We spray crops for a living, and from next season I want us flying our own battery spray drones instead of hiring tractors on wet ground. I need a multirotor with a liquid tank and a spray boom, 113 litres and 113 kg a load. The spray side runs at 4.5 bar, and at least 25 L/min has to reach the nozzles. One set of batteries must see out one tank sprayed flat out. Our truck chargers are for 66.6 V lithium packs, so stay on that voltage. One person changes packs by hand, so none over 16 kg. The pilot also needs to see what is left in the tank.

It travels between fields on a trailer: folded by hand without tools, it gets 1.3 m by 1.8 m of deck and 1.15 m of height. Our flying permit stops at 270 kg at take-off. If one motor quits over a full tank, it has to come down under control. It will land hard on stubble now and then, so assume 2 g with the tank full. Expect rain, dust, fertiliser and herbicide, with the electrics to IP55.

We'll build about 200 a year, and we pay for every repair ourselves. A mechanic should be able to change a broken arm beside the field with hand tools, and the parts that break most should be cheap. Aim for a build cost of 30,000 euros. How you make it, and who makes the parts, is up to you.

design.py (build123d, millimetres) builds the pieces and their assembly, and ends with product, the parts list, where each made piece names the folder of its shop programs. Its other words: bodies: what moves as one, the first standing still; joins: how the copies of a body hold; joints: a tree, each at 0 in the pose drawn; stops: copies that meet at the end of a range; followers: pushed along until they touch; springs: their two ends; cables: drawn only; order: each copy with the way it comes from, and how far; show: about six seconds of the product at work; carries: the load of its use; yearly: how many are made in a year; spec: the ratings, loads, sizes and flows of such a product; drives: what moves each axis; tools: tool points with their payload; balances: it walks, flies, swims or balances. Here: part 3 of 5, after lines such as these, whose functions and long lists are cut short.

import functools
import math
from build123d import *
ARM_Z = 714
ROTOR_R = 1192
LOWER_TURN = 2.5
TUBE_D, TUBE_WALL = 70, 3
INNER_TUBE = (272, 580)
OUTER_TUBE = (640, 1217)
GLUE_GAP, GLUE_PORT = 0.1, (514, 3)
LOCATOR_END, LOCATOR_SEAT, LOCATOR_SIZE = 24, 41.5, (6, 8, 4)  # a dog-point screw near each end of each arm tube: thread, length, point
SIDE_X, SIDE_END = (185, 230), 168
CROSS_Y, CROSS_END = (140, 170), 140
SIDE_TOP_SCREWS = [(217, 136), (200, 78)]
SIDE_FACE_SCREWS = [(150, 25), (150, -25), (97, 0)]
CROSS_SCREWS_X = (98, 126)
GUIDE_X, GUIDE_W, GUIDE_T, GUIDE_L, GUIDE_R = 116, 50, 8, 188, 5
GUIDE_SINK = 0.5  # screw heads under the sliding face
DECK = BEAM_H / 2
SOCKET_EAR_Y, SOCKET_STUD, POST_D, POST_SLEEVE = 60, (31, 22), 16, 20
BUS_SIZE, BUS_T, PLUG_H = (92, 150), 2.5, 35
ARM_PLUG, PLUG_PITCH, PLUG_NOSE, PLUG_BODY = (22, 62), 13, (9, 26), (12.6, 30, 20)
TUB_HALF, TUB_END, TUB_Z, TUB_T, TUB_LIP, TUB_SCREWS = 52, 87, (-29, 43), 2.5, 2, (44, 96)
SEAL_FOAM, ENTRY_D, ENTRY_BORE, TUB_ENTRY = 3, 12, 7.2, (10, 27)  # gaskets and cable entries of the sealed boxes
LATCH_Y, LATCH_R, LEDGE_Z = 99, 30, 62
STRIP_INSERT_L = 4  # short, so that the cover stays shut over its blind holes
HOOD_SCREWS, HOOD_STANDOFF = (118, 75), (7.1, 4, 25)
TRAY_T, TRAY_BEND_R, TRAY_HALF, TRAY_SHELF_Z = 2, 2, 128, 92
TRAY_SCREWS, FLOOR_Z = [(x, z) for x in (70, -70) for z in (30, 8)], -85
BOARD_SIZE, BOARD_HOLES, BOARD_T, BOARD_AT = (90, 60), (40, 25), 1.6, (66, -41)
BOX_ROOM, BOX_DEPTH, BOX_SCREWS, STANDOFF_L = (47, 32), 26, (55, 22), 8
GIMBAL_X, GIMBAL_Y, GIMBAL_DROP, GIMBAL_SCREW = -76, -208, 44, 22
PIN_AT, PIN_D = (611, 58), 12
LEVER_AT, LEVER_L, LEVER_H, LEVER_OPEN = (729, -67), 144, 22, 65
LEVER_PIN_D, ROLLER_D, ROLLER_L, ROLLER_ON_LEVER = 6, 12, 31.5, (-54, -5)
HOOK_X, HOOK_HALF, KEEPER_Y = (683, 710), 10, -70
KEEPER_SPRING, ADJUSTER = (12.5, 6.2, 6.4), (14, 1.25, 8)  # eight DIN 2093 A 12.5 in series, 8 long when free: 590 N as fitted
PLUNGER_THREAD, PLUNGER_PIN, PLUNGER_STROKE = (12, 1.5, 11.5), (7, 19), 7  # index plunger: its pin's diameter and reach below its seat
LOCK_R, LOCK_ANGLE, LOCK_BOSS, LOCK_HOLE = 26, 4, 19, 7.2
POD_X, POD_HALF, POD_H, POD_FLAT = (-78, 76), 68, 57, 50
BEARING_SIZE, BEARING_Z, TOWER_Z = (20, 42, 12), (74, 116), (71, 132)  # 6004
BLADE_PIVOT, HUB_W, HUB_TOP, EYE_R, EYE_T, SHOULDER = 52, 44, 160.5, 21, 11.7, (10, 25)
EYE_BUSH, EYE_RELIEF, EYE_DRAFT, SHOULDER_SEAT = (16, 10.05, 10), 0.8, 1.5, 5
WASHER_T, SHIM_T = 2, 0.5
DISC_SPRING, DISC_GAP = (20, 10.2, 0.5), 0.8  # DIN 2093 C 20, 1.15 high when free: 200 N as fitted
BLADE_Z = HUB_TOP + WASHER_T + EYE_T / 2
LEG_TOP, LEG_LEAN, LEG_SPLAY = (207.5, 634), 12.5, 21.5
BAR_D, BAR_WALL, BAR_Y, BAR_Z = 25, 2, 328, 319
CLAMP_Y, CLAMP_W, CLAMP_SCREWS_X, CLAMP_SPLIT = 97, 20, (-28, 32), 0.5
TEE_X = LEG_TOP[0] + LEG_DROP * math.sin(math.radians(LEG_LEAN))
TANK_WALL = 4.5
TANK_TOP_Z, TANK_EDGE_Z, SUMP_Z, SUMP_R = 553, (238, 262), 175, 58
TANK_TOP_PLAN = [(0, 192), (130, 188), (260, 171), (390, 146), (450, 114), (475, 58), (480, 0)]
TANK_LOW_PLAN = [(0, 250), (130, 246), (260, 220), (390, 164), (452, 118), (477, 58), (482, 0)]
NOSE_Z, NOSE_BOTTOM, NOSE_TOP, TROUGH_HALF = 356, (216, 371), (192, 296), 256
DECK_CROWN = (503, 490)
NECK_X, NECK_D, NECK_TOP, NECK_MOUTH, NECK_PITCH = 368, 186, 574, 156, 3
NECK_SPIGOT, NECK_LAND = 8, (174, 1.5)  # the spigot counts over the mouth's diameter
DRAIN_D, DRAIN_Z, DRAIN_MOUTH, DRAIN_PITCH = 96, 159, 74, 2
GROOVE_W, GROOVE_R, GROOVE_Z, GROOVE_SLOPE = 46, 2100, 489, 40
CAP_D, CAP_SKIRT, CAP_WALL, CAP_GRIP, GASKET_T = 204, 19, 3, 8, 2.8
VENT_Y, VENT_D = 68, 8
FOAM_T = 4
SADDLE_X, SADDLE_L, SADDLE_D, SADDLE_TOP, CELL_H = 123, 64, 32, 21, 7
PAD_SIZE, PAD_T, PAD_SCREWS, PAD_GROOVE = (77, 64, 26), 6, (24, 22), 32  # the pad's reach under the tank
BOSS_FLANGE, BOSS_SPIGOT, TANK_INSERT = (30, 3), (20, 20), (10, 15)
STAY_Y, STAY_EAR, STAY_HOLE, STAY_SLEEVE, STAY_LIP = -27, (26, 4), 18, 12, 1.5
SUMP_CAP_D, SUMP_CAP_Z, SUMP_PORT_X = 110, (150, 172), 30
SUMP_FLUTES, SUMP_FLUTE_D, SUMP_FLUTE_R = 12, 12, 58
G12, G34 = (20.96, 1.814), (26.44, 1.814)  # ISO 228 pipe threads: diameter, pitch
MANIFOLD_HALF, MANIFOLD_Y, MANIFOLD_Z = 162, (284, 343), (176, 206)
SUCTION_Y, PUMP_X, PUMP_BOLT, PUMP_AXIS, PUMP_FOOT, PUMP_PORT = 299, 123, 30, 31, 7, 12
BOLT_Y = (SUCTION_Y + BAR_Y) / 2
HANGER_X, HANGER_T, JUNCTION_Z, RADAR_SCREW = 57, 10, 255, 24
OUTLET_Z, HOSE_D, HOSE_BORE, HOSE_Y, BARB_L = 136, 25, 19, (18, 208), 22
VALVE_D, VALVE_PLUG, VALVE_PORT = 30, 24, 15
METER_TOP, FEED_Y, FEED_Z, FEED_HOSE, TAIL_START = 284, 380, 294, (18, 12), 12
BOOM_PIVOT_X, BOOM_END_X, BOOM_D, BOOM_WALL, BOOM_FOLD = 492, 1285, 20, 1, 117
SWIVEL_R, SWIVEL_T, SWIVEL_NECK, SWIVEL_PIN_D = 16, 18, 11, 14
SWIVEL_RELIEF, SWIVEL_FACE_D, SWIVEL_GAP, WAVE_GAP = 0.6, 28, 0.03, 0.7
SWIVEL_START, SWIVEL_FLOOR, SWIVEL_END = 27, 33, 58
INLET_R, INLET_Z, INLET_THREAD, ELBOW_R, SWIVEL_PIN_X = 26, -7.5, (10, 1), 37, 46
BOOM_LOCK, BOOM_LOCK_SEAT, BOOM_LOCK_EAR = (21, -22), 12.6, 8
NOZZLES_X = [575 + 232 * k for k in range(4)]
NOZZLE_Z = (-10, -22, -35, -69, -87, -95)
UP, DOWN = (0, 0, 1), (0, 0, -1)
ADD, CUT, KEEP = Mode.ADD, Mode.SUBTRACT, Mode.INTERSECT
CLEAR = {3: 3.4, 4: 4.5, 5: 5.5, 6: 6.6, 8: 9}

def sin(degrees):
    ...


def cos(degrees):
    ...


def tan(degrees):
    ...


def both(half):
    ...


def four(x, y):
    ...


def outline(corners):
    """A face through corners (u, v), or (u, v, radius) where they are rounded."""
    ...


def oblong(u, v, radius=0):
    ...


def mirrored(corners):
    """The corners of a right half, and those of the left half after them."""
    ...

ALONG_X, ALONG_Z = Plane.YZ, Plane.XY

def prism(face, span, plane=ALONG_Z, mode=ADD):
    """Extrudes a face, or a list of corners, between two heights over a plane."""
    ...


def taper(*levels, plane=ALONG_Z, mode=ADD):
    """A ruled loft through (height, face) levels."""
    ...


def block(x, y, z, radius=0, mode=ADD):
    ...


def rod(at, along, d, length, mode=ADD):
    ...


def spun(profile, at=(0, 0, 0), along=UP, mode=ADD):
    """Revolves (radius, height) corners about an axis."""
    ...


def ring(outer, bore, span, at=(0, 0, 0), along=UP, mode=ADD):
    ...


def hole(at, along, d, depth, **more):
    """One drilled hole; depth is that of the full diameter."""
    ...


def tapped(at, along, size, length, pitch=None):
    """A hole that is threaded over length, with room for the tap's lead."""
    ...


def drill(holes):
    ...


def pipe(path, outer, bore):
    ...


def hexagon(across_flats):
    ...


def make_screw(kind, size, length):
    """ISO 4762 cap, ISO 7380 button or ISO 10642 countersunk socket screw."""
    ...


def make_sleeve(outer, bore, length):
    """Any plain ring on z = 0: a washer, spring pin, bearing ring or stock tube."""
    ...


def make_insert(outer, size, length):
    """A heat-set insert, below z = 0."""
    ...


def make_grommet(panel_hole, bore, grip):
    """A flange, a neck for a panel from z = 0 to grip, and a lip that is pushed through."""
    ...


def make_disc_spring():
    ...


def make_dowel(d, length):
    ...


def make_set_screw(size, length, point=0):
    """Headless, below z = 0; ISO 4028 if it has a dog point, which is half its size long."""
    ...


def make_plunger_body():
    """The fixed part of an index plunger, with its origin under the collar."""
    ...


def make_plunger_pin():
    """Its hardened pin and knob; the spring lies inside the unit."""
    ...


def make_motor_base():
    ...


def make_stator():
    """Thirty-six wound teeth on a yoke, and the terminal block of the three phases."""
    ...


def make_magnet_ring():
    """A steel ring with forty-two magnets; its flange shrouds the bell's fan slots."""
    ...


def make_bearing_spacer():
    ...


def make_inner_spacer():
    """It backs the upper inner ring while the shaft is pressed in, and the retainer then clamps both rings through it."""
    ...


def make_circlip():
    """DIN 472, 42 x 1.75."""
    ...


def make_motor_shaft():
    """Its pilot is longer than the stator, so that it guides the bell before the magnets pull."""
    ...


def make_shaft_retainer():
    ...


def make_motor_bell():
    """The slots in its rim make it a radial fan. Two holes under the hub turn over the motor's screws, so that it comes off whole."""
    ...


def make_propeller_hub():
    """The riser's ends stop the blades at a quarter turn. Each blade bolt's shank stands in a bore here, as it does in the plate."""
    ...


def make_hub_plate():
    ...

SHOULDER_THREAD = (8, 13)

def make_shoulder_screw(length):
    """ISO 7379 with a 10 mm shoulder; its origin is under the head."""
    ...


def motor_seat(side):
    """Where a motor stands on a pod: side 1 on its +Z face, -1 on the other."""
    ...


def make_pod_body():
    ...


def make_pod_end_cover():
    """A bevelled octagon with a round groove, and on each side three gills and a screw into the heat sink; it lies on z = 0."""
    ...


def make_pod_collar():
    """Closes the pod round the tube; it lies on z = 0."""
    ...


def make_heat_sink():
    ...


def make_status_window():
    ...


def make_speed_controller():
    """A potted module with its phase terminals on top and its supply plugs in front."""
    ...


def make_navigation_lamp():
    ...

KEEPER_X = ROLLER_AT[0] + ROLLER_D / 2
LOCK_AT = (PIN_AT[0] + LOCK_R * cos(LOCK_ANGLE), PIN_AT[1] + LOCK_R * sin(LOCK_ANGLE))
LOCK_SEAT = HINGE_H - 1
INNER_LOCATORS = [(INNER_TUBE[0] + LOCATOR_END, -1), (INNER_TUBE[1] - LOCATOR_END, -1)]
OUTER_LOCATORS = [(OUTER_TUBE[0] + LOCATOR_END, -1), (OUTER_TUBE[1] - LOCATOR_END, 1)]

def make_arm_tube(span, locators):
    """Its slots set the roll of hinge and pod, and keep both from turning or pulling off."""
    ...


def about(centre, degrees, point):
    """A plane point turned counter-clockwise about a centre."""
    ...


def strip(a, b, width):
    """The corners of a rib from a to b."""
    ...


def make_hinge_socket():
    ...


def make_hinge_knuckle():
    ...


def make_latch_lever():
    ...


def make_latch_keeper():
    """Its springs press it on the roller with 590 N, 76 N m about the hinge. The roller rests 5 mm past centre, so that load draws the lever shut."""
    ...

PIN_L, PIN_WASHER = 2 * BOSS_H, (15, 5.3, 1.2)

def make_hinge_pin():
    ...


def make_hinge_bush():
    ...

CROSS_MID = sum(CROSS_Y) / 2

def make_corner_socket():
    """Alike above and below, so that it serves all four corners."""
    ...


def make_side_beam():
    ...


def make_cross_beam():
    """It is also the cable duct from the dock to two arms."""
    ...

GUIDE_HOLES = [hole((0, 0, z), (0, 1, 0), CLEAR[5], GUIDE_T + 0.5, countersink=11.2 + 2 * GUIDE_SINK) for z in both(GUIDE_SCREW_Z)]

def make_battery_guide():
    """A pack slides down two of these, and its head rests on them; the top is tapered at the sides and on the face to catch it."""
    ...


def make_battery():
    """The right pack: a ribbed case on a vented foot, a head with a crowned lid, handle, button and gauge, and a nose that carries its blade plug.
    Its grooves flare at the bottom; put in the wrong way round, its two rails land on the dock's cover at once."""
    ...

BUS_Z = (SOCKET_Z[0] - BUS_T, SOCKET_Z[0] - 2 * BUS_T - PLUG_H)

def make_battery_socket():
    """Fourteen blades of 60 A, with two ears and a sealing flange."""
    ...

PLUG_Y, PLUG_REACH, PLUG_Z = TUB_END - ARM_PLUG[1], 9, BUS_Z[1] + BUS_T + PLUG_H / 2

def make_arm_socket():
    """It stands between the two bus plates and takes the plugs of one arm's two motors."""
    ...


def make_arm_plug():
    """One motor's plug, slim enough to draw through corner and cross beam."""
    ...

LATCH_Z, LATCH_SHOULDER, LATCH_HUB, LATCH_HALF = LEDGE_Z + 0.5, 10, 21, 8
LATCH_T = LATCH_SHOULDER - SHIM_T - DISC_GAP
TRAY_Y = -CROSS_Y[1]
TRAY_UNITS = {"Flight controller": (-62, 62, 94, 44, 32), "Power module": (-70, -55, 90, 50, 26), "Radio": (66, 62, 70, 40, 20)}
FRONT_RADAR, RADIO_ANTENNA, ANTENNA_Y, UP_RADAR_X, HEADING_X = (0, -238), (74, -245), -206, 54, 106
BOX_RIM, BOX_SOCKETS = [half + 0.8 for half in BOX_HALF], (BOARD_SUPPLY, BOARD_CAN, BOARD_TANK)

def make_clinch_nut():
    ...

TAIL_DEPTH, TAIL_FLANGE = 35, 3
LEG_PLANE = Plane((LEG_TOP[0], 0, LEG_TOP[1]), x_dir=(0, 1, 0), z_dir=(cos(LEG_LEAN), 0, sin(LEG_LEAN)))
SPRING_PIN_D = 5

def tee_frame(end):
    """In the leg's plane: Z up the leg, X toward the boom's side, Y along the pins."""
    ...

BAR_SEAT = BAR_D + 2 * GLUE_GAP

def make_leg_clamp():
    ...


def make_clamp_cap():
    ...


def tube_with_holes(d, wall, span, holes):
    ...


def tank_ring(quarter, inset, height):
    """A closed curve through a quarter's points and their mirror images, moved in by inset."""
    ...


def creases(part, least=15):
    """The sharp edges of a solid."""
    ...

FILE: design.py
@functools.cache
def tank_body(inset):
    """The tank's outside, or with inset its room: a lens with a conical floor, two noses and two shoulders."""
    centre, end = TANK_EDGE_Z
    sump = [(SUMP_R * sin(15 * k), SUMP_R * cos(15 * k)) for k in range(7)]
    rings = [tank_ring(sump, inset / 8, lambda x: SUMP_Z + inset),
             tank_ring(TANK_LOW_PLAN, inset, lambda x: centre + (end - centre) * (x / TANK_LOW_PLAN[-1][0]) ** 2 + 0.8 * inset),
             tank_ring(TANK_TOP_PLAN, inset, lambda x: TANK_TOP_Z - inset)]
    crown, brow = (z - inset for z in DECK_CROWN)
    with BuildPart() as trough:
        with BuildSketch(Plane.YZ):
            with BuildLine():
                arc = ThreePointArc((-400, brow - 7), (0, crown), (400, brow - 7))
                Polyline(arc @ 1, (400, 700), (-400, 700), arc @ 0)
            make_face()
        extrude(amount=TROUGH_HALF + inset, both=True)
        fillet(trough.edges().filter_by(GeomType.CIRCLE), 16 + inset)
    with BuildPart() as noses:
        taper((NOSE_Z + inset, oblong(both(NOSE_BOTTOM[0] - inset), both(NOSE_BOTTOM[1] - 1.4 * inset), 48 - inset)),
              (580, oblong(both(NOSE_TOP[0] - inset), both(NOSE_TOP[1] - inset), 48 - inset)))
        fillet(noses.edges().group_by(Axis.Z)[0], 14 - inset)
    with BuildPart() as tank:
        add(Solid.make_loft(rings, ruled=True))
        fillet([e for e in creases(tank.part) if centre - 5 < (e @ 0.5).Z < end + 10], 18 - inset)
        add(noses.part)
        fillet([e for e in creases(tank.part) if NOSE_Z - 1 < (e @ 0.5).Z < TANK_TOP_Z - 20], 16 + inset)
        add(trough.part, mode=CUT)
        fillet([e for e in creases(tank.part) if (e @ 0.5).Z > brow - 20], 11 - inset)
    return tank.part


@functools.cache
def tank_solid(inset):
    """The body with its two grooves, still closed."""
    with BuildPart() as tank:
        add(tank_body(inset))
        for x in both(SADDLE_X):
            half, floor = GROOVE_W / 2 + inset * tan(GROOVE_SLOPE / 2), GROOVE_Z - inset
            groove = outline(mirrored([(half, floor, 12 + inset), (half + 30 / tan(GROOVE_SLOPE), floor + 30)]))
            turn = Axis((0, 0, GROOVE_Z + GROOVE_R), (1, 0, 0))
            add(Solid.revolve((Plane.XZ * Pos(x, 0) * groove).rotate(turn, -10), 20, turn), mode=CUT)
    return tank.part


TANK_BOSSES = [(x + dx, y) for x, y in four(SADDLE_X, BAR_Y - PAD_SCREWS[1]) for dx in both(PAD_SCREWS[0])]
TANK_HOLES = [hole((x, y, NOSE_Z), UP, BOSS_SPIGOT[0], TANK_WALL + 1) for x, y in TANK_BOSSES]


def make_tank():
    with BuildPart() as tank:
        add(tank_solid(0))
        add(tank_solid(TANK_WALL), mode=CUT)
        for x in both(NECK_X):
            rod((x, 0, TANK_TOP_Z), DOWN, NECK_MOUTH + NECK_SPIGOT, TANK_WALL + 1, CUT)
        rod((0, 0, SUMP_Z), UP, DRAIN_MOUTH + NECK_SPIGOT, TANK_WALL + 1, CUT)
        drill(TANK_HOLES)
    return tank.part


FILL_NECK, DRAIN_NECK = (NECK_D, NECK_MOUTH, NECK_TOP - TANK_TOP_Z), (DRAIN_D, DRAIN_MOUTH, SUMP_Z - DRAIN_Z)


def neck_profile(d, mouth, height):
    spigot = (mouth + NECK_SPIGOT) / 2 - 0.1
    return [(spigot - 0.6, -TANK_WALL), (spigot, 0.6 - TANK_WALL), (spigot, 0), (d / 2, 0), (d / 2, height)]


def make_neck(d, mouth, height):
    """A threaded ring that is spin-welded to the tank, on z = 0."""
    with BuildPart() as neck:
        spun([(mouth / 2, -TANK_WALL), *neck_profile(d, mouth, height), (mouth / 2, height)])
    return neck.part


def make_fill_neck():
    with BuildPart() as neck:
        add(make_neck(*FILL_NECK))
        ring(NECK_D + 1, NECK_LAND[0], (FILL_NECK[2] - NECK_LAND[1], FILL_NECK[2]), mode=CUT)
    return neck.part


def make_drain_neck():
    return make_neck(*DRAIN_NECK)


BOSS_PROFILE = [(BOSS_SPIGOT[0] / 2 - 1.1, BOSS_SPIGOT[1]), (BOSS_SPIGOT[0] / 2 - 0.1, BOSS_SPIGOT[1] - 1), (BOSS_SPIGOT[0] / 2 - 0.1, 0), (BOSS_FLANGE[0] / 2, 0),
                (BOSS_FLANGE[0] / 2, -BOSS_FLANGE[1])]
BOSS_HOLE = hole((0, 0, -BOSS_FLANGE[1]), UP, TANK_INSERT[0] - 0.2, TANK_INSERT[1] + 0.5)


def make_tank_boss():
    """A blind boss whose flange is spin-welded to the tank's wall, on z = 0: no liquid reaches the insert in it.."""
    with BuildPart() as boss:
        spun([(0, BOSS_SPIGOT[1]), *BOSS_PROFILE, (0, -BOSS_FLANGE[1])])
        drill([BOSS_HOLE])
    return boss.part


def make_tank_insert():
    """Knurled over its whole length."""
    with BuildPart() as insert:
        rod((0, 0, 0), UP, *TANK_INSERT)
        rod((0, 0, 0), UP, 6, 12, CUT)
    return insert.part


CAP_CORE_X = 84


def cap_grip(less):
    """A scalloped boss and a bar; the bar's hollow ends short of the gasket."""
    with BuildSketch() as plan:
        Circle(54 - less)
        with Locations(*((56 * cos(a), side * 56 * sin(a)) for a in (54, 78, 102, 126) for side in (1, -1))):
            Circle(7 + less, mode=CUT)
        add(oblong(both(97 - less if less < CAP_WALL else NECK_MOUTH / 2 + 2.5 - less / 2), both(17 - less)))
    return plan.sketch.faces()[0]


CAP_MINOR, CAP_RELIEF = NECK_D - 1.08 * NECK_PITCH, (NECK_D + 0.6, -3, 1)


def fill_cap_moulding():
    """On the neck's top: a fluted skirt, a raised grip, and a hole for the breather."""
    top, neck = GASKET_T + CAP_WALL, NECK_D / 2
    with BuildPart() as cap:
        spun([(0, -CAP_SKIRT), (neck + 2.4, -CAP_SKIRT), (neck + 2.65, GASKET_T), (CAP_D / 2 - 1.8, GASKET_T), (CAP_D / 2 - 1.9, top), (0, top)])
        for k in range(24):
            taper((-CAP_SKIRT, oblong((neck, CAP_D / 2 - 2.6), both(1.2))), (GASKET_T, oblong((neck, CAP_D / 2 - 2.2), both(1.45))),
                  plane=ALONG_Z.rotated((0, 0, 15 * k + 7.5)))
        taper((top, cap_grip(0)), (top + CAP_GRIP, cap_grip(0.3)))
        spun([(0, -CAP_SKIRT), (CAP_MINOR / 2, -CAP_SKIRT), (CAP_MINOR / 2 - 0.2, GASKET_T), (0, GASKET_T)], mode=CUT)
        taper((GASKET_T, cap_grip(CAP_WALL)), (GASKET_T + CAP_GRIP, cap_grip(CAP_WALL + 0.3)), mode=CUT)
        for side in (1, -1):  # the bar's ends are cored
            taper(*((side * x, oblong(both(14 - less), (top + less, top + CAP_GRIP - CAP_WALL - less))) for x, less in ((CAP_D / 2, 0), (CAP_CORE_X, 0.2))),
                  plane=ALONG_X, mode=CUT)
        rod((0, VENT_Y, 0), UP, VENT_D, 20, CUT)
    return cap.part


def make_fill_cap():
    relief, low, high = CAP_RELIEF
    with BuildPart() as cap:
        add(fill_cap_moulding())
        spun([(0, -CAP_SKIRT), (NECK_D / 2, -CAP_SKIRT), (NECK_D / 2, low), (relief / 2, low), (relief / 2, high), (0, high)], mode=CUT)
    return cap.part


CAP_GASKET, SUMP_GASKET = (round(CAP_MINOR, 1), NECK_LAND[0] - 6, FOAM_T), (DRAIN_D - 2.6, DRAIN_D - 12, FOAM_T)


def make_cap_gasket():
    """Closed-cell foam. Only 3 mm of its width meet the neck's land, so that 6 N m on the cap squeeze it by 30 %."""
    return make_sleeve(*CAP_GASKET)


def make_sump_gasket():
    return make_sleeve(*SUMP_GASKET)


def make_fill_basket():
    """Its lip lies on the neck, inside the gasket."""
    r = NECK_MOUTH / 2
    with BuildPart() as basket:
        spun([(0, -110), (r - 14, -110), (r - 1, 0), (r + 3.5, 0), (r + 3.5, 1.5), (r - 2.2, 1.5), (r - 15.2, -108.8), (0, -108.8)])
        for k in range(3):
            prism(oblong(both(r), both(22)), (-96, -20), ALONG_Z.rotated((0, 0, 60 * k)), CUT)
    return basket.part


SUMP_FLOOR = DRAIN_Z - GASKET_T
SUMP_RELIEF = (SUMP_FLOOR + 1, SUMP_FLOOR + 5)
SUMP_MINOR = DRAIN_D - 1.08 * DRAIN_PITCH
SUMP_CAP_HOLES = [tapped((x, 0, SUMP_CAP_Z[0]), UP, 12, SUMP_FLOOR - SUMP_CAP_Z[0] + 3, 1.5) for x in both(SUMP_PORT_X)]
SUMP_FLUTES_AT = [(SUMP_FLUTE_R * cos(360 * k / SUMP_FLUTES), SUMP_FLUTE_R * sin(360 * k / SUMP_FLUTES)) for k in range(SUMP_FLUTES)]
SUMP_CAP_PROFILE = [(SUMP_CAP_D / 2 - 3, SUMP_CAP_Z[0]), (SUMP_CAP_D / 2, SUMP_CAP_Z[0] + 3), (SUMP_CAP_D / 2, SUMP_CAP_Z[1] - 0.5),
                    (SUMP_CAP_D / 2 - 0.5, SUMP_CAP_Z[1])]


def make_sump_cap():
    """It carries the outlet valve, the level switch and a plug that lets out the last drops; its rim is fluted for the hand."""
    r, port, (low, high) = DRAIN_D / 2, G34[0] / 2, SUMP_RELIEF
    with BuildPart() as cap:
        spun([(port, SUMP_CAP_Z[0]), *SUMP_CAP_PROFILE, (r, SUMP_CAP_Z[1]), (r, high), (r + 0.5, high), (r + 0.5, low), (SUMP_MINOR / 2, low),
              (SUMP_MINOR / 2, SUMP_FLOOR), (port, SUMP_FLOOR)])
        for x in both(SUMP_PORT_X):
            rod((x, 0, SUMP_CAP_Z[0]), UP, 12, SUMP_FLOOR - SUMP_CAP_Z[0], CUT)
        for x, y in SUMP_FLUTES_AT:
            rod((x, y, SUMP_CAP_Z[0]), UP, SUMP_FLUTE_D, SUMP_CAP_Z[1] - SUMP_CAP_Z[0], CUT)
    return cap.part


def make_hex_plug(d, length, flats, high):
    """A plug or a screw-in sensor, with its origin under the head."""
    with BuildPart() as plug:
        prism(hexagon(flats), (0, high))
        spun([(0, -length), (d / 2 - 0.8, -length), (d / 2, 0.8 - length), (d / 2, 0), (0, 0)])
    return plug.part


def hose_tail(at, along, bore, start):
    """A barbed tail for a hose of that bore, behind a shoulder at start."""
    r, end = bore / 2, start + BARB_L
    spun([(0, 0), (r + 2, 0), (r + 2, start), (r, start), (r, end - 6), (r + 0.5, end - 6), (r - 1, end), (0, end)], at, along)


def make_hose_clip(d):
    """A worm-drive clip on z = 0."""
    with BuildPart() as clip:
        ring(d + 1.6, d, (0, 9))
        block((d / 2 + 0.4, d / 2 + 7), both(7), (0, 9), 2)
    return clip.part


VALVE_FLOOR = OUTLET_Z - 13


def make_outlet_valve():
    """G3/4 from the sump, with a 19 mm tail to the pumps and another for a drain hose."""
    seat = SUMP_CAP_Z[0]
    with BuildPart() as valve:
        rod((0, 0, seat), UP, G34[0], 7)
        rod((0, 0, seat), DOWN, 36, 1.4)
        rod((0, 0, seat), DOWN, VALVE_D, seat - VALVE_FLOOR)
        for way in (1, -1):
            hose_tail((0, 0, OUTLET_Z), (0, way, 0), HOSE_BORE, HOSE_Y[0])
        rod((0, 0, VALVE_FLOOR), UP, VALVE_PLUG + 0.06, seat - 2 - VALVE_FLOOR, CUT)
        rod((0, 0, OUTLET_Z), UP, VALVE_PORT, 30, CUT)
        rod((0, -50, OUTLET_Z), (0, 1, 0), VALVE_PORT, 100, CUT)
    return valve.part


def make_valve_lever():
    """Its L-shaped port leads to the pumps."""
    with BuildPart() as plug:
        rod((0, 0, VALVE_FLOOR - 1), UP, VALVE_PLUG, SUMP_CAP_Z[0] - VALVE_FLOOR - 1.03)
        block(both(6), (-12, 38), (VALVE_FLOOR - 6, VALVE_FLOOR - 1), 5)
        rod((0, 0, OUTLET_Z - VALVE_PORT / 2 - 1), UP, VALVE_PORT + 1, 30, CUT)
        rod((0, 0, OUTLET_Z), (0, 1, 0), VALVE_PORT, 20, CUT)
    return plug.part


GALLERY_Z = sum(MANIFOLD_Z) / 2


def make_suction_hose():
    (start, end), rise = HOSE_Y, GALLERY_Z - OUTLET_Z
    run = (end - start) / 2 - BARB_L - 4
    radius = (run ** 2 + rise ** 2 / 4) / rise
    with BuildPart() as hose:
        with BuildLine(Plane.YZ) as path:
            Line((start, OUTLET_Z), (start + BARB_L + 4, OUTLET_Z))
            RadiusArc((start + BARB_L + 4, OUTLET_Z), ((start + end) / 2, OUTLET_Z + rise / 2), -radius)
            RadiusArc(((start + end) / 2, OUTLET_Z + rise / 2), (end - BARB_L - 4, GALLERY_Z), radius)
            Line((end - BARB_L - 4, GALLERY_Z), (end, GALLERY_Z))
        pipe(path.wire(), HOSE_D, HOSE_BORE)
    return hose.part


def make_strainer():
    """From a 19 mm hose to G1/2."""
    face, start = MANIFOLD_Y[0], HOSE_Y[1]
    with BuildPart() as strainer:
        spun([(8, start - BARB_L), (HOSE_BORE / 2 - 1, start - BARB_L), (HOSE_BORE / 2 + 0.5, start - BARB_L + 6), (HOSE_BORE / 2, start - BARB_L + 6),
              (HOSE_BORE / 2, start), (14, start), (21, start + 14),
              (21, face - 14), (14, face - 7), (14, face),
              (G12[0] / 2, face), (G12[0] / 2, face + 7), (8, face + 7), (8, face - 12), (18.5, face - 16), (18.5, start + 16), (8, start + 6)],
             (0, 0, GALLERY_Z), (0, 1, 0))
        bowl = (0, (start + face) / 2 + 1, GALLERY_Z)
        spun([(0, 10), (17, 10), (17, 24), (19, 24), (19, 32), (16, 32), (15, 56, 5), (0, 56)], bowl, DOWN)
        spun([(0, 0), (13, 0), (12.5, 53, 3), (0, 53)], bowl, DOWN, CUT)
    return strainer.part


PUMP_BOLTS = [x + dx for x in both(PUMP_X) for dx in both(PUMP_BOLT)]
MANIFOLD_H = MANIFOLD_Z[1] - MANIFOLD_Z[0]
MANIFOLD_HOLES = [
    *(hole((end * MANIFOLD_HALF, y, GALLERY_Z), (-end, 0, 0), 14.5, MANIFOLD_HALF - 2, tap=16, tap_depth=11, pitch=1.5) for end in (1, -1) for y in (SUCTION_Y, BAR_Y)),
    hole((0, MANIFOLD_Y[0], GALLERY_Z), (0, 1, 0), 19, 14, tap=G12[0], tap_depth=10.5, pitch=G12[1]),
    hole((0, BAR_Y, MANIFOLD_Z[1]), DOWN, 19, 14, tap=G12[0], tap_depth=10.5, pitch=G12[1]),
    *(hole((x, y, MANIFOLD_Z[1]), DOWN, PUMP_PORT, MANIFOLD_H + 1) for x in both(PUMP_X) for y in (SUCTION_Y, BAR_Y)),
    *(hole((x, BOLT_Y, MANIFOLD_Z[1]), DOWN, CLEAR[size], MANIFOLD_H + 1) for size, xs in ((5, PUMP_BOLTS), (6, both(HANGER_X)), (3, both(RADAR_SCREW))) for x in xs),
]


def make_manifold():
    """A suction and a pressure gallery, with a pump above and below each end."""
    with BuildPart() as manifold:
        block(both(MANIFOLD_HALF), MANIFOLD_Y, MANIFOLD_Z)
        drill(MANIFOLD_HOLES)
    return manifold.part


PUMP_LEAD = (23, 84)


def make_pump():
    """On z = 0, about the middle of its two sealed spigots; its lead plugs in on either side."""
    half = (BAR_Y - SUCTION_Y) / 2
    with BuildPart() as pump:
        block(both(PUMP_BOLT + 7), both(9), (0, PUMP_FOOT), 6)
        block(both(20), both(28), (0, PUMP_AXIS), 4)
        spun([(0, -32), (24, -32, 3), (24, 34), (22, 36), (22, 112, 4), (0, 112)], (0, 0, PUMP_AXIS), (0, 1, 0))
        block(both(PUMP_LEAD[0]), (PUMP_LEAD[1] - 6, PUMP_LEAD[1] + 6), (PUMP_AXIS - 5, PUMP_AXIS + 5), 2)
        for x in both(PUMP_BOLT):
            block((math.copysign(22, x), x * 1.2), (-30, -22), (PUMP_AXIS - 9, PUMP_AXIS + 9), 2)
            rod((x, 0, 0), UP, CLEAR[5], PUMP_FOOT, CUT)
        for y in both(half):
            rod((0, y, 0), DOWN, PUMP_PORT, 7)
            rod((0, y, -7), UP, 9, PUMP_AXIS + 7, CUT)
        rod((0, -half - 6, PUMP_AXIS), (0, 1, 0), 20, 2 * half + 12, CUT)
    return pump.part


def make_flowmeter():
    """G1/2 at both ends."""
    seat, top = MANIFOLD_Z[1], METER_TOP - 8
    with BuildPart() as meter:
        spun([(6.5, seat - 7), (G12[0] / 2, seat - 7), (G12[0] / 2, seat), (15, seat), (15, seat + 12), (20, seat + 16), (20, top - 10), (14, top - 4), (14, top),
              (G12[0] / 2, top), (G12[0] / 2, METER_TOP), (6.5, METER_TOP)], (0, BAR_Y, 0))
        block(both(13), (BAR_Y + 12, BAR_Y + 30), (seat + 24, top - 14), 3)
    return meter.part


def make_feed_tee():
    """A swivel nut on the flowmeter, and a tail for each boom's hose."""
    with BuildPart() as tee:
        spun([(0, METER_TOP - 8), (14, METER_TOP - 8), (14, METER_TOP + 2), (10, METER_TOP + 4), (10, FEED_Z + 10, 3), (0, FEED_Z + 10)], (0, BAR_Y, 0))
        rod((0, BAR_Y, FEED_Z), (0, 1, 0), 18, FEED_Y - BAR_Y + 9)
        for way in (1, -1):
            hose_tail((0, FEED_Y, FEED_Z), (way, 0, 0), FEED_HOSE[1], TAIL_START)
        rod((0, BAR_Y, METER_TOP), DOWN, G12[0], 8, CUT)
        rod((0, BAR_Y, METER_TOP), UP, 14, FEED_Z + 7.5 - METER_TOP, CUT)
        rod((0, BAR_Y, FEED_Z), (0, 1, 0), 13, FEED_Y - BAR_Y + 6, CUT)
        rod((-50, FEED_Y, FEED_Z), (1, 0, 0), FEED_HOSE[1] - 3, 100, CUT)
    return tee.part


def inlet_end(side):
    """Where a boom's hose starts on the elbow under its swivel: side 1 is the right one."""
    return Vector(side * (BOOM_PIVOT_X - TAIL_START), BAR_Y + ELBOW_R * sin(LEG_SPLAY) - side * INLET_Z * cos(LEG_SPLAY),
                  BAR_Z - ELBOW_R * cos(LEG_SPLAY) - side * INLET_Z * sin(LEG_SPLAY))


def make_feed_hose(side):
    """From the tee, behind the leg, to a swivel."""
    way, end = Vector(side, 0, 0), inlet_end(side)
    start, leg, last = Vector(side * TAIL_START, FEED_Y, FEED_Z), Vector(side * (TEE_X + 25), FEED_Y, FEED_Z), end - way * (BARB_L + 4)
    with BuildPart() as hose:
        with BuildLine() as path:
            Line(start, leg)
            bend = TangentArc(leg, (leg + last) / 2, tangent=way)
            TangentArc(bend @ 1, last, tangent=bend % 1)
            Line(last, end)
        pipe(path.wire(), *FEED_HOSE)
    return hose.part


HANGER_OUTLINE = [(BAR_Y + 20, BAR_Z + 20, 19.9), (BAR_Y - 20, BAR_Z + 20, 19.9), (BAR_Y - 20, BAR_Z - 20), (MANIFOLD_Y[0] + 4, MANIFOLD_Z[1] + 20, 8),
                  (MANIFOLD_Y[0] + 4, MANIFOLD_Z[1]), (MANIFOLD_Y[1] - 4, MANIFOLD_Z[1]), (BAR_Y + 20, BAR_Z - 20)]
JUNCTION_Y, JUNCTION_SCREW = 322, 14
HANGER_CUTS = [(BAR_Y, BAR_Z, BAR_SEAT + 0.1)]
HANGER_HOLES = [tapped((0, BOLT_Y, MANIFOLD_Z[1]), UP, 6, 16),
                *(hole((-HANGER_T / 2, JUNCTION_Y, JUNCTION_Z + z), (1, 0, 0), CLEAR[3], HANGER_T + 1) for z in both(JUNCTION_SCREW))]


def make_manifold_hanger():
    with BuildPart() as hanger:
        prism(HANGER_OUTLINE, both(HANGER_T / 2), ALONG_X)
        for y, z, d in HANGER_CUTS:
            rod((-HANGER_T / 2, y, z), (1, 0, 0), d, HANGER_T, CUT)
        drill(HANGER_HOLES)
    return hanger.part


@functools.cache
def saddle_casting():
    """A sleeve for the crossbar with a tapered pedestal, and an ear for the tank's stay."""
    half, seat = SADDLE_L / 2, BAR_SEAT / 2
    with BuildPart() as saddle:
        rod((-half, 0, 0), (1, 0, 0), SADDLE_D, SADDLE_L)
        taper((6, oblong(both(half - 1), both(13), 3)), (SADDLE_TOP, oblong(both(15), both(12), 3)))
        prism(outline(mirrored([(STAY_EAR[0] / 2, -8), (STAY_EAR[0] / 2, STAY_Y - STAY_EAR[0] / 2, 12)])), (SADDLE_TOP - STAY_EAR[1], SADDLE_TOP))
        spun([(0, -half), (seat + 0.8, -half), (seat, 0.8 - half), (seat, half - 0.8), (seat + 0.8, half), (0, half)], along=(1, 0, 0), mode=CUT)
    return saddle.part


SADDLE_HOLES = [tapped((0, 0, SADDLE_TOP), DOWN, 6, 11), hole((0, STAY_Y, SADDLE_TOP), DOWN, STAY_HOLE, STAY_EAR[1] + 0.5)]


def make_tank_saddle():
    with BuildPart() as saddle:
        add(saddle_casting())
        drill(SADDLE_HOLES)
    return saddle.part


def make_load_cell():
    """It is screwed tight into its saddle; the pad only rests on its button."""
    with BuildPart() as cell:
        spun([(0, -7), (3, -7), (3, 0), (12, 0), (12, CELL_H - 2), (5, CELL_H - 1.5), (4, CELL_H), (0, CELL_H)])
    return cell.part


STAY_Z = SADDLE_TOP - STAY_EAR[1] - 2 * STAY_LIP


def make_stay_grommet():
    """It holds the tank down and in place, and gives the 1.5 mm by which the tank grows on a hot day."""
    r, low, high = STAY_HOLE / 2, SADDLE_TOP - STAY_EAR[1], SADDLE_TOP
    with BuildPart() as grommet:
        spun([(STAY_SLEEVE / 2, low - STAY_LIP), (r + 2, low - STAY_LIP), (r + 2, low), (r, low), (r, high), (r + 0.8, high), (r - 0.4, high + STAY_LIP),
              (STAY_SLEEVE / 2, high + STAY_LIP)])
    return grommet.part

def make_stay_sleeve():
    r, flange, top = STAY_SLEEVE / 2, STAY_HOLE / 2 + 2, SADDLE_TOP + CELL_H
    with BuildPart() as sleeve:
        spun([(3.2, STAY_Z), (flange, STAY_Z), (flange, STAY_Z + STAY_LIP), (r, STAY_Z + STAY_LIP), (r, top), (3.2, top)])
    return sleeve.part


PAD_HOLES = [tapped((0, STAY_Y, 0), UP, 6, PAD_T + 2), *(hole((x, -PAD_SCREWS[1], 0), UP, CLEAR[6], PAD_T + 1) for x in both(PAD_SCREWS[0]))]
PAD_TOP = PAD_T + BOSS_FLANGE[1]


def make_tank_pad():
    """The tank's floor lies on it out to the nose's wall; the bosses' flanges stand in its groove, which keeps the weight off their welds."""
    with BuildPart() as pad:
        block(both(PAD_SIZE[0] / 2), (-PAD_SIZE[1], PAD_SIZE[2]), (0, PAD_TOP))
        block(both(PAD_SIZE[0] / 2), [y - PAD_SCREWS[1] for y in both(PAD_GROOVE / 2)], (PAD_T, PAD_TOP), mode=CUT)
        drill(PAD_HOLES)
    return pad.part


# ---------------------------------------------------------------- boom (X along it, Z along the swivel's pin)

SWIVEL_PASSAGE, FACE_GROOVE = (7, 6.4), (17, 23, 1.5)
SWIVEL_GALLERY_D, SWIVEL_GALLERY_Z = 19, (3, 10.4)  # each half's passage opens into a gallery round the pin, as in a banjo
BOOM_SEAT = BOOM_D + 2 * GLUE_GAP
HEEL_H = 12


def swivel_half(side, seat, stock):
    """An eye beside the middle plane, on a neck and a tube socket, with an ear for the lock: side -1 is the fixed half, 1 the moving one."""
    level = sorted((side * SWIVEL_RELIEF, side * SWIVEL_T))
    rod((0, 0, side * (SWIVEL_GAP - stock)), (0, 0, side), SWIVEL_FACE_D, 2)
    rod((0, 0, level[0]), UP, 2 * SWIVEL_R, level[1] - level[0])
    block((0, side * SWIVEL_START), both(SWIVEL_NECK), level)
    taper((side * SWIVEL_START, oblong(both(SWIVEL_NECK), sorted((0, side * SWIVEL_T)))), (side * (SWIVEL_FLOOR + 6), oblong(both(6), sorted((0, side * 11)))),
          plane=ALONG_X)
    rod((side * SWIVEL_START, 0, 0), (side, 0, 0), seat + 6, SWIVEL_END - SWIVEL_START)
    reach = BOOM_LOCK_EAR if side > 0 else BOOM_LOCK_SEAT
    ear = sorted((side * SWIVEL_RELIEF, side * reach))
    prism(strip((0, 0), BOOM_LOCK, LOCK_BOSS), ear)
    rod((*BOOM_LOCK, ear[0]), UP, LOCK_BOSS, ear[1] - ear[0])
    spun([(0, SWIVEL_START + 3), (seat / 2 - 1.5, SWIVEL_START + 3), (seat / 2 - 1.5, SWIVEL_FLOOR), (seat / 2, SWIVEL_FLOOR), (seat / 2, SWIVEL_END - 0.6),
          (seat / 2 + 0.6, SWIVEL_END), (0, SWIVEL_END)], along=(side, 0, 0), mode=CUT)


def swivel_holes(side):
    """The moving half has the way to the boom and the lock's hole; the fixed half the inlet, the lock's thread and the crossbar's pin."""
    if side > 0:
        return [hole((SWIVEL_FLOOR, 0, SWIVEL_PASSAGE[1]), (-1, 0, 0), SWIVEL_PASSAGE[0], SWIVEL_FLOOR - 2),
                hole((*BOOM_LOCK, SWIVEL_RELIEF), UP, LOCK_HOLE, BOOM_LOCK_EAR, countersink=LOCK_HOLE + 1)]
    inlet = (0, -INLET_R, INLET_Z)
    return [tapped(inlet, (0, 1, 0), INLET_THREAD[0], 9, INLET_THREAD[1]), hole(inlet, (0, 1, 0), SWIVEL_PASSAGE[0], INLET_R - 2),
            tapped((*BOOM_LOCK, -BOOM_LOCK_SEAT), UP, PLUNGER_THREAD[0], BOOM_LOCK_SEAT + 2.5, PLUNGER_THREAD[1]),
            hole((-SWIVEL_PIN_X, 0, -BAR_SEAT / 2 - 3), UP, SPRING_PIN_D, BAR_SEAT + 7)]


@functools.cache
def swivel_body_casting(stock=0.5):
    """Its block stops the boom at both ends."""
    folded = [about((0, 0), BOOM_FOLD, (t, SWIVEL_NECK)) for t in (14, 24)]
    with BuildPart() as half:
        swivel_half(-1, BAR_SEAT, stock)
        block(both(8), (-INLET_R, 0), (-SWIVEL_T, -SWIVEL_RELIEF))
        prism([(-SWIVEL_R - 1, 0), *folded, (-SWIVEL_START - 2, 14), (-SWIVEL_START - 2, 0)], (-HEEL_H, HEEL_H))
    return half.part


@functools.cache
def swivel_eye_casting(stock=0.5):
    with BuildPart() as half:
        swivel_half(1, BOOM_SEAT, stock)
        prism([(-10, 0), (-SWIVEL_START + 2, 0), (-SWIVEL_START + 2.5, -5), (-10, -11)], (SWIVEL_RELIEF, HEEL_H))
    return half.part


def swivel_bore(side, depth=SWIVEL_T + 2):
    """Its mouth is countersunk as a lead-in for the seal and the pin."""
    return [hole((0, 0, side * SWIVEL_T), (0, 0, -side), SWIVEL_PIN_D, depth, countersink=SWIVEL_PIN_D + 1.2)]


def make_swivel_body():
    with BuildPart() as half:
        add(swivel_body_casting(0))
        drill([*swivel_bore(-1), *swivel_holes(-1)])
        ring(SEAL_GROOVE[0], SWIVEL_PIN_D - 1, [z - SEAL_Z for z in both(SEAL_GROOVE[1] / 2)], mode=CUT)
        ring(SWIVEL_GALLERY_D, SWIVEL_PIN_D - 1, SWIVEL_GALLERY_Z, along=DOWN, mode=CUT)
    return half.part


def make_swivel_eye():
    with BuildPart() as half:
        add(swivel_eye_casting(0))
        drill([*swivel_bore(1), *swivel_holes(1)])
        ring(SEAL_GROOVE[0], SWIVEL_PIN_D - 1, [z + SEAL_Z for z in both(SEAL_GROOVE[1] / 2)], mode=CUT)
        ring(SWIVEL_GALLERY_D, SWIVEL_PIN_D - 1, SWIVEL_GALLERY_Z, mode=CUT)
        ring(FACE_GROOVE[1], FACE_GROOVE[0], (0, FACE_GROOVE[2]), mode=CUT)
    return half.part


SEAL_Z, SEAL_GROOVE, PIN_WAIST = 13.2, (17.1, 2.6), (11, 7.9, 10.5)
SWIVEL_HEAD, SWIVEL_NUT, SWIVEL_THREAD, THREAD_RELIEF = (22, 3), 10, (SWIVEL_T - 1, SWIVEL_T + 15), (8, 2.4)
SWIVEL_SHANK = SWIVEL_PIN_D / 2 - 0.02
SWIVEL_PIN_PROFILE = [(SWIVEL_NUT / 2 - 1, SWIVEL_THREAD[1]), (SWIVEL_NUT / 2, SWIVEL_THREAD[1] - 1), (SWIVEL_NUT / 2, SWIVEL_THREAD[0]),
                      (SWIVEL_SHANK - 0.8, SWIVEL_THREAD[0]),
                      (SWIVEL_SHANK, SWIVEL_THREAD[0] - 1.4), (SWIVEL_SHANK, -SWIVEL_T), (SWIVEL_HEAD[0] / 2, -SWIVEL_T)]
WAIST_PROFILE = [(SWIVEL_SHANK, PIN_WAIST[2]), (PIN_WAIST[0] / 2, PIN_WAIST[1]), (PIN_WAIST[0] / 2, -PIN_WAIST[1]), (SWIVEL_SHANK, -PIN_WAIST[2])]
SPANNER_HOLES = [hole((x, 0, -SWIVEL_T - SWIVEL_HEAD[1]), UP, 3, 4) for x in both(4.5)]


def make_swivel_pin():
    """The spray passes round its waist from one half to the other; its ramps slide through the seals, and a pin spanner holds its head."""
    head, back, start = SWIVEL_HEAD[0] / 2, -SWIVEL_T - SWIVEL_HEAD[1], SWIVEL_THREAD[0]
    with BuildPart() as pin:
        spun([(0, SWIVEL_THREAD[1]), *SWIVEL_PIN_PROFILE[:5], *WAIST_PROFILE, *SWIVEL_PIN_PROFILE[5:], (head, back + 0.5), (head - 0.5, back), (0, back)])
        ring(20, THREAD_RELIEF[0], (start, start + THREAD_RELIEF[1]), mode=CUT)
        drill(SPANNER_HOLES)
    return pin.part


BOOM_SPAN = (BOOM_PIVOT_X + SWIVEL_FLOOR, BOOM_END_X)
NOZZLE_BORE = 6
BOOM_HOLES = [hole((x, 0, -BOOM_D / 2), UP, NOZZLE_BORE, BOOM_WALL + 1.5) for x in NOZZLES_X]


def make_boom_tube():
    """A wet boom: like its swivel it is of 316, which fertiliser does not pit."""
    return tube_with_holes(BOOM_D, BOOM_WALL, BOOM_SPAN, BOOM_HOLES)


def make_inlet_elbow():
    """In the swivel's frame, with its tail toward -X."""
    corner = (0, -ELBOW_R, INLET_Z)
    with BuildPart() as elbow:
        spun([(0, -8), (7.5, -8, 2), (7.5, ELBOW_R - INLET_R), (INLET_THREAD[0] / 2, ELBOW_R - INLET_R), (INLET_THREAD[0] / 2, ELBOW_R - INLET_R + 7),
              (0, ELBOW_R - INLET_R + 7)], corner, (0, 1, 0))
        hose_tail(corner, (-1, 0, 0), FEED_HOSE[1], TAIL_START)
        rod((0, -ELBOW_R - 4, INLET_Z), (0, 1, 0), 7, 30, CUT)
        rod((2, -ELBOW_R, INLET_Z), (-1, 0, 0), FEED_HOSE[1] - 3, 50, CUT)
    return elbow.part


PLUG_PROFILE = [(BOOM_D / 2 - BOOM_WALL - 0.5, -5), (BOOM_D / 2 - BOOM_WALL - 0.1, -4.6), (BOOM_D / 2 - BOOM_WALL - 0.1, 0), (BOOM_D / 2, 0), (BOOM_D / 2, 1.5),
                (BOOM_D / 2 - 1.5, 3)]


def make_boom_plug():
    with BuildPart() as plug:
        spun([(0, -5), *PLUG_PROFILE, (0, 3)])
    return plug.part


def keyed_tail():
    """Round with one flat, which sets the fan along the boom."""
    with BuildSketch(Plane.XY.offset(NOZZLE_Z[2])) as tail:
        Circle(5.5)
        add(oblong(both(6), (-6, 4.6)), mode=KEEP)
    return tail.sketch


def make_nozzle_stem():
    """The nozzle parts, all but the clip, hang under the boom's axis, at their heights. This one is coped to the boom and welded on."""
    with BuildPart() as stem:
        rod((0, 0, 0), DOWN, 17, -NOZZLE_Z[1])
        rod((-BOOM_D, 0, 0), (1, 0, 0), BOOM_D, 2 * BOOM_D, CUT)
        extrude(keyed_tail(), NOZZLE_Z[1] - NOZZLE_Z[2])
        rod((0, 0, 0), DOWN, NOZZLE_BORE, 40, CUT)
    return stem.part


NOZZLE_NECK = 16


def make_nozzle_clip():
    with BuildPart() as clip:
        ring(NOZZLE_NECK + 1.6, NOZZLE_NECK, (0, 9))
        block((-NOZZLE_NECK / 2 - 7, -NOZZLE_NECK / 2 - 0.4), both(3), (1, 8))
        rod((-NOZZLE_NECK / 2 - 4, -6, 4.5), (0, 1, 0), 5, 12)
    return clip.part


def bayonet_lugs(mode=ADD):
    rod((0, -11.5, NOZZLE_Z[3] - 5), (0, 1, 0), 4, 23, mode)


def make_nozzle_body():
    """The cap of its check valve points to -X; two lugs take the quarter-turn cap."""
    neck, top, bottom = NOZZLE_Z[1:4]
    valve = (0, 0, top - 14)
    with BuildPart() as body:
        spun([(0, neck), (NOZZLE_NECK / 2, neck), (NOZZLE_NECK / 2, top), (9, top), (9, bottom + 5), (13.5, bottom + 4), (13.5, bottom), (9, bottom), (9, bottom - 9),
              (0, bottom - 9)])
        spun([(0, 0), (9, 0), (9, 14), (14, 15), (14, 31), (10, 38), (0, 38)], valve, (-1, 0, 0))
        for a in range(0, 360, 45):
            rod((-15, 14.6 * cos(a), valve[2] + 14.6 * sin(a)), (-1, 0, 0), 4, 20, CUT)
        bayonet_lugs()
        extrude(keyed_tail(), neck - top, mode=CUT)
        rod((0, 0, bottom - 9), UP, 5, 60, CUT)
    return body.part


def make_nozzle_cap():
    """With its flat-fan tip, whose slot lies along the boom."""
    top, bottom, tip = NOZZLE_Z[3:]
    with BuildPart() as cap:
        spun([(9, top), (13, top), (13, bottom + 4), (9, bottom), (4.5, bottom), (4.5, tip + 2), (3, tip), (1.2, tip), (1.2, tip + 4), (2.5, bottom), (2.5, top - 9),
              (9, top - 9)])
        for side in (1, -1):
            block((side * 12, side * 15), both(2.5), (bottom + 3, top))
        bayonet_lugs(CUT)
        block(both(6), both(0.6), (tip, tip + 1.5), mode=CUT)
    return cap.part


# ---------------------------------------------------------------- where everything goes

X, Y, Z = Vector(1, 0, 0), Vector(0, 1, 0), Vector(0, 0, 1)


def facing(at, way, x=None):
    """A place whose Z points along way; a screw's head is on that side."""
    return Plane(at, x_dir=x, z_dir=way).location


def each(outer, *inner):
    return [a * b for a in outer for b in inner]


def on_level(z, points, way=Z):
    return [facing((x, y, z), way) for x, y in points]


HALF_TURNS = [Rot(0, 0, 0), Rot(0, 0, 180)]
LEVEL = Pos(0, 0, ARM_Z)
SIDES = each([LEVEL], *HALF_TURNS)

# Arms: name, azimuth, and which way up; neighbours are turned over, so that they fold toward each other
ARM_TABLE = [("front left", 225, 1), ("front right", 315, -1), ("rear right", 45, 1), ("rear left", 135, -1)]
ARMS = [LEVEL * Rot(0, 0, azimuth) * Rot(90 - 90 * up, 0, 0) for _, azimuth, up in ARM_TABLE]
CORNERS, PODS, LEVERS = each(ARMS, Rot(0, 0, -45)), each(ARMS, Pos(ROTOR_R, 0, 0)), each(ARMS, Pos(*LEVER_AT, 0))
END_COVERS, COLLARS = each(PODS, facing((POD_X[1], 0, 0), X, Y)), each(PODS, facing((POD_X[0], 0, 0), -X, Y))
LOCATORS = each(ARMS, *(facing((x, side * (TUBE_D / 2 - TUBE_WALL + LOCATOR_SIZE[1]), 0), Y * side) for x, side in [*INNER_LOCATORS, *OUTER_LOCATORS]))
PIN_ENDS = each(ARMS, *(facing((*PIN_AT, side * PIN_L / 2), Z * side) for side in (1, -1)))
KEEPERS = each(ARMS, facing((KEEPER_X, KEEPER_Y, 0), X))
ARM_LOCKS, LOCK_PLUGS = ([arm * facing((*LOCK_AT, level * row[2] * LOCK_SEAT), Z * level * row[2]) for arm, row in zip(ARMS, ARM_TABLE)] for level in (-1, 1))

# Rotors: name, arm, face of the pod, 1 above or -1 below, and 1 if it turns counter-clockwise seen from above.
# The two rotors of a pod turn against each other, so that their torques cancel in the pod, and each deck alternates from arm to arm.
# The sense goes with the pod's face: each motor's tilt then yaws the aircraft the same way as its blades' drag.
# The lower blades are of the other hand than those above them
ROTOR_TABLE = [(f"{name} {deck}", k, up * level, level, up * level) for k, (name, _, up) in enumerate(ARM_TABLE) for deck, level in (("upper", 1), ("lower", -1))]
MOTORS = [PODS[arm] * motor_seat(face) for _, arm, face, _, _ in ROTOR_TABLE]
ROTORS = [motor * Rot(0, 0, level * hand * LOWER_TURN if level < 0 else 0) for motor, (*_, level, hand) in zip(MOTORS, ROTOR_TABLE)]
SINKS = [PODS[arm] * Rot(90 - 90 * face, 0, 0) for _, arm, face, _, _ in ROTOR_TABLE]
BEARINGS = each(MOTORS, *(Pos(0, 0, z) for z in BEARING_Z))
PIVOTS = each(ROTORS, *(Rot(0, 0, turn) * Pos(BLADE_PIVOT, 0, 0) for turn in (90, -90)))
BLADES = {hand: [k for k in range(len(PIVOTS)) if ROTOR_TABLE[k // 2][4] == hand] for hand in (1, -1)}


def blade_places(hand):
    return [PIVOTS[k] * Pos(0, 0, BLADE_Z) * Rot(90 - 90 * ROTOR_TABLE[k // 2][3], 0, 0) for k in BLADES[hand]]


SIDE_SCREWS = each(CORNERS, *on_level(DECK, SIDE_TOP_SCREWS), *on_level(-DECK, SIDE_TOP_SCREWS, -Z), *(facing((SIDE_X[1], y, z), X) for y, z in SIDE_FACE_SCREWS))
CROSS_SCREWS = each(CORNERS, *(facing((x, CROSS_MID, side * DECK), Z * side) for side in (1, -1) for x in CROSS_SCREWS_X))
GUIDES = each(SIDES, *(Pos(x, CROSS_Y[0] - GUIDE_T, 0) for x in both(GUIDE_X)))
GUIDE_SCREWS = each(GUIDES, *(facing(h["at"], -Y) * Pos(0, 0, -GUIDE_SINK) for h in GUIDE_HOLES))
CLAMPS = each(HALF_TURNS, *(facing((LEG_TOP[0], y, LEG_TOP[1]), -Y, X) for y in both(CLAMP_Y)))

ARM_PLUGS = [LEVEL * Pos(x, y, BUS_Z[1] + BUS_T) * HALF_TURNS[y < 0] for x, y in four(*ARM_PLUG)]
POSTS = {plus: [(s * SOCKET_STUD[0], s * plus * SOCKET_STUD[1]) for s in (1, -1)] for plus in (1, -1)}
BUS_SCREWS = each([LEVEL], *on_level(BUS_Z[0] + BUS_T, four(*ARM_PLUG)), *on_level(BUS_Z[1], four(*ARM_PLUG), -Z))
POST_SCREWS = each([LEVEL], *on_level(BUS_Z[0], POSTS[1], -Z), *on_level(BUS_Z[1], POSTS[-1], -Z))
TUB_LUGS = each([LEVEL], *on_level(DECK, four(*TUB_SCREWS)))
MOTOR_PLUGS = each(ARM_PLUGS, *(Pos(x, PLUG_Y, PLUG_H / 2) for x in both(PLUG_PITCH / 2)))
TUB_ENTRIES = [LEVEL * facing((x, y, TUB_ENTRY[1]), Y * -math.copysign(1, y)) for x, y in four(TUB_ENTRY[0], TUB_END)]
LATCH = LEVEL * Pos(0, LATCH_Y, LATCH_Z)
SHIMS = [*each(PIVOTS, Pos(0, 0, BLADE_Z + EYE_T / 2)), LATCH * Pos(0, 0, LATCH_T)]

TRAY_FACE = TRAY_Y - TRAY_T
TRAY_FIXINGS = [LEVEL * facing((x, y, z), way) for y, way in ((TRAY_FACE, -Y), (CROSS_Y[1] + TAIL_FLANGE, Y)) for x, z in TRAY_SCREWS]
BACK_UNITS = {name: LEVEL * facing((x, TRAY_FACE, z), -Y, X) for name, (x, z, *_) in TRAY_UNITS.items()}
# Units on the tray: place, width, height, depth, half the distance between the screws
UNITS = {**{name: (BACK_UNITS[name], w, h, d, w / 2 - 8) for name, (_, _, w, h, d) in TRAY_UNITS.items()},
         "Front radar": (LEVEL * Pos(*FRONT_RADAR, FLOOR_Z + TRAY_T), 64, 22, 60, 24), "Upward radar": (LEVEL * Pos(UP_RADAR_X, ANTENNA_Y, TRAY_SHELF_Z), 44, 40, 11, 14),
         "Right antenna": (LEVEL * Pos(HEADING_X, ANTENNA_Y, TRAY_SHELF_Z), 36, 36, 11, 12), "Left antenna": (LEVEL * Pos(-HEADING_X, ANTENNA_Y, TRAY_SHELF_Z), 36, 36, 11, 12),
         "Radio antenna": (LEVEL * facing((*RADIO_ANTENNA, FLOOR_Z), -Z, X), 50, 18, 22, 18)}
ANTENNA = LEVEL * Pos(0, ANTENNA_Y, TRAY_SHELF_Z)
UNIT_SCREWS = [place * facing((x, 0, -TRAY_T), -Z) for place, *_, half in [*UNITS.values(), (ANTENNA, 18)] for x in both(half)]
SPRAY_BOARD = LEVEL * facing((BOARD_AT[0], TRAY_Y - STANDOFF_L, BOARD_AT[1]), -Y, X)
BOARD_BOX = LEVEL * facing((BOARD_AT[0], TRAY_FACE, BOARD_AT[1]), -Y, X)
BOX_ENTRIES = each([BOARD_BOX], *on_level(BOX_DEPTH + TUB_T, BOX_SOCKETS, -Z))
GIMBAL = LEVEL * Pos(GIMBAL_X, GIMBAL_Y, FLOOR_Z - GIMBAL_DROP) * Rot(0, 0, 180)
GIMBAL_SCREWS = [(x, 0) for x in both(GIMBAL_SCREW)]

LEGS = each(HALF_TURNS, LEG_PLANE.location)
TEES = [leg * tee_frame(end).location for leg, end in zip(LEGS, (-1, 1))]
CROSSES = [leg * tee_frame(end).location for leg, end in zip(LEGS, (1, -1))]
LEG_PIN_L, BAR_PIN_L = 55, 32
FRONT_BAR, REAR_BAR = facing((0, -BAR_Y, BAR_Z), Plane(TEES[0]).y_dir, X), Pos(0, BAR_Y, BAR_Z)
SADDLES = each(HALF_TURNS, *(Pos(x, BAR_Y, BAR_Z) for x in both(SADDLE_X)))
PADS = each(SADDLES, Pos(0, 0, SADDLE_TOP + CELL_H))
STAYS = each(SADDLES, Pos(0, STAY_Y, 0))
PAD_FIXINGS = each(PADS, *(Pos(x, -PAD_SCREWS[1], 0) for x in both(PAD_SCREWS[0])))
NECKS = [Pos(x, 0, NECK_TOP) for x in both(NECK_X)]
PUMPS = [facing((x, BOLT_Y, z), way, X * way.Z) for z, way in zip(MANIFOLD_Z, (-Z, Z)) for x in both(PUMP_X)]
MANIFOLD_FIXINGS, WASHER_6 = on_level(MANIFOLD_Z[0], [(x, BOLT_Y) for x in both(HANGER_X)], -Z), (12, 6.4, 1.6)
JUNCTION, JUNCTION_SIZE = facing((HANGER_X - HANGER_T / 2, JUNCTION_Y, JUNCTION_Z), -X, Z), (48, 36, 20)
HEIGHT_RADAR, HEIGHT_RADAR_SIZE = facing((0, BOLT_Y, MANIFOLD_Z[0]), -Z, X), (64, 50, 16)

UP_THE_LEG = Vector(0, -sin(LEG_SPLAY), cos(LEG_SPLAY))
SWIVELS = [facing((side * BOOM_PIVOT_X, BAR_Y, BAR_Z), (X * side).cross(UP_THE_LEG), X * side) for side in (1, -1)]
BOOMS = each([REAR_BAR], *HALF_TURNS)
NOZZLES = each(BOOMS, *(Pos(x, 0, 0) for x in NOZZLES_X))
SWIVEL_NUT_Z = SWIVEL_T + WAVE_GAP
PLUNGERS = [*ARM_LOCKS, *each(SWIVELS, facing((*BOOM_LOCK, -BOOM_LOCK_SEAT), -Z))]
FEED_CLIPS = [facing(at + X * (side * way * 4), X * (side * way), -Z) for side in (1, -1) for at, way in ((Vector(side * TAIL_START, FEED_Y, FEED_Z), 1), (inlet_end(side), -1))]

if __name__ == "__main__":
    cap, button, sunk = (functools.partial(make_screw, kind) for kind in ("ISO4762", "ISO7380", "ISO10642"))
    side_beam, cross_beam, corner = make_side_beam(), make_cross_beam(), make_corner_socket()
    guide, clamp, clamp_cap = make_battery_guide(), make_leg_clamp(), make_clamp_cap()
    inner_tube, outer_tube, locator = make_arm_tube(INNER_TUBE, INNER_LOCATORS), make_arm_tube(OUTER_TUBE, OUTER_LOCATORS), make_set_screw(*LOCATOR_SIZE)
    socket, knuckle, lever, hinge_pin, bush = make_hinge_socket(), make_hinge_knuckle(), make_latch_lever(), make_hinge_pin(), make_hinge_bush()
    dowel, roller = make_dowel(LEVER_PIN_D, 2 * LEVER_H - 4), make_sleeve(ROLLER_D, LEVER_PIN_D + 0.04, ROLLER_L)
    keeper, keeper_spring, adjuster = make_latch_keeper(), make_sleeve(*KEEPER_SPRING), make_set_screw(*ADJUSTER[::2])
    plunger_body, plunger_pin, lock_plug, pin_washer = make_plunger_body(), make_plunger_pin(), make_set_screw(PLUNGER_THREAD[0], 10), make_sleeve(*PIN_WASHER)
    inner_spacer, blade_bush = make_inner_spacer(), make_sleeve(*EYE_BUSH)
    pod, end_cover, collar = make_pod_body(), make_pod_end_cover(), make_pod_collar()
    sink, controller, lamp, window = make_heat_sink(), make_speed_controller(), make_navigation_lamp(), make_status_window()
    base, stator, magnet_ring, spacer, circlip = make_motor_base(), make_stator(), make_magnet_ring(), make_bearing_spacer(), make_circlip()
    inner_ring, outer_ring = make_sleeve(27, BEARING_SIZE[0], BEARING_SIZE[2]), make_sleeve(BEARING_SIZE[1], 27.6, BEARING_SIZE[2])
    shaft, retainer, bell, hub, hub_plate = make_motor_shaft(), make_shaft_retainer(), make_motor_bell(), make_propeller_hub(), make_hub_plate()

    blade_bolt, nylon_washer, wave_washer = make_shoulder_screw(SHOULDER[1]), make_sleeve(20, 10.5, WASHER_T), make_sleeve(20, 10.5, 0.5)
    shim, disc_spring, breather = make_sleeve(*DISC_SPRING[:2], SHIM_T), make_disc_spring(), make_grommet(VENT_D, 5.5, CAP_WALL)
    battery, battery_socket, arm_socket, arm_plug = make_battery(), make_battery_socket(), make_arm_socket(), make_arm_plug()
    entry_grommet, clinch_nut = make_grommet(ENTRY_D, ENTRY_BORE, TUB_T), make_clinch_nut()
    insert_3, insert_4, insert_8, standoff = make_insert(4, 3, STRIP_INSERT_L), make_insert(5, 4, 8), make_insert(9, *SHOULDER_THREAD), make_sleeve(4.2, 3, STANDOFF_L)
    hood_standoff = make_sleeve(*HOOD_STANDOFF)
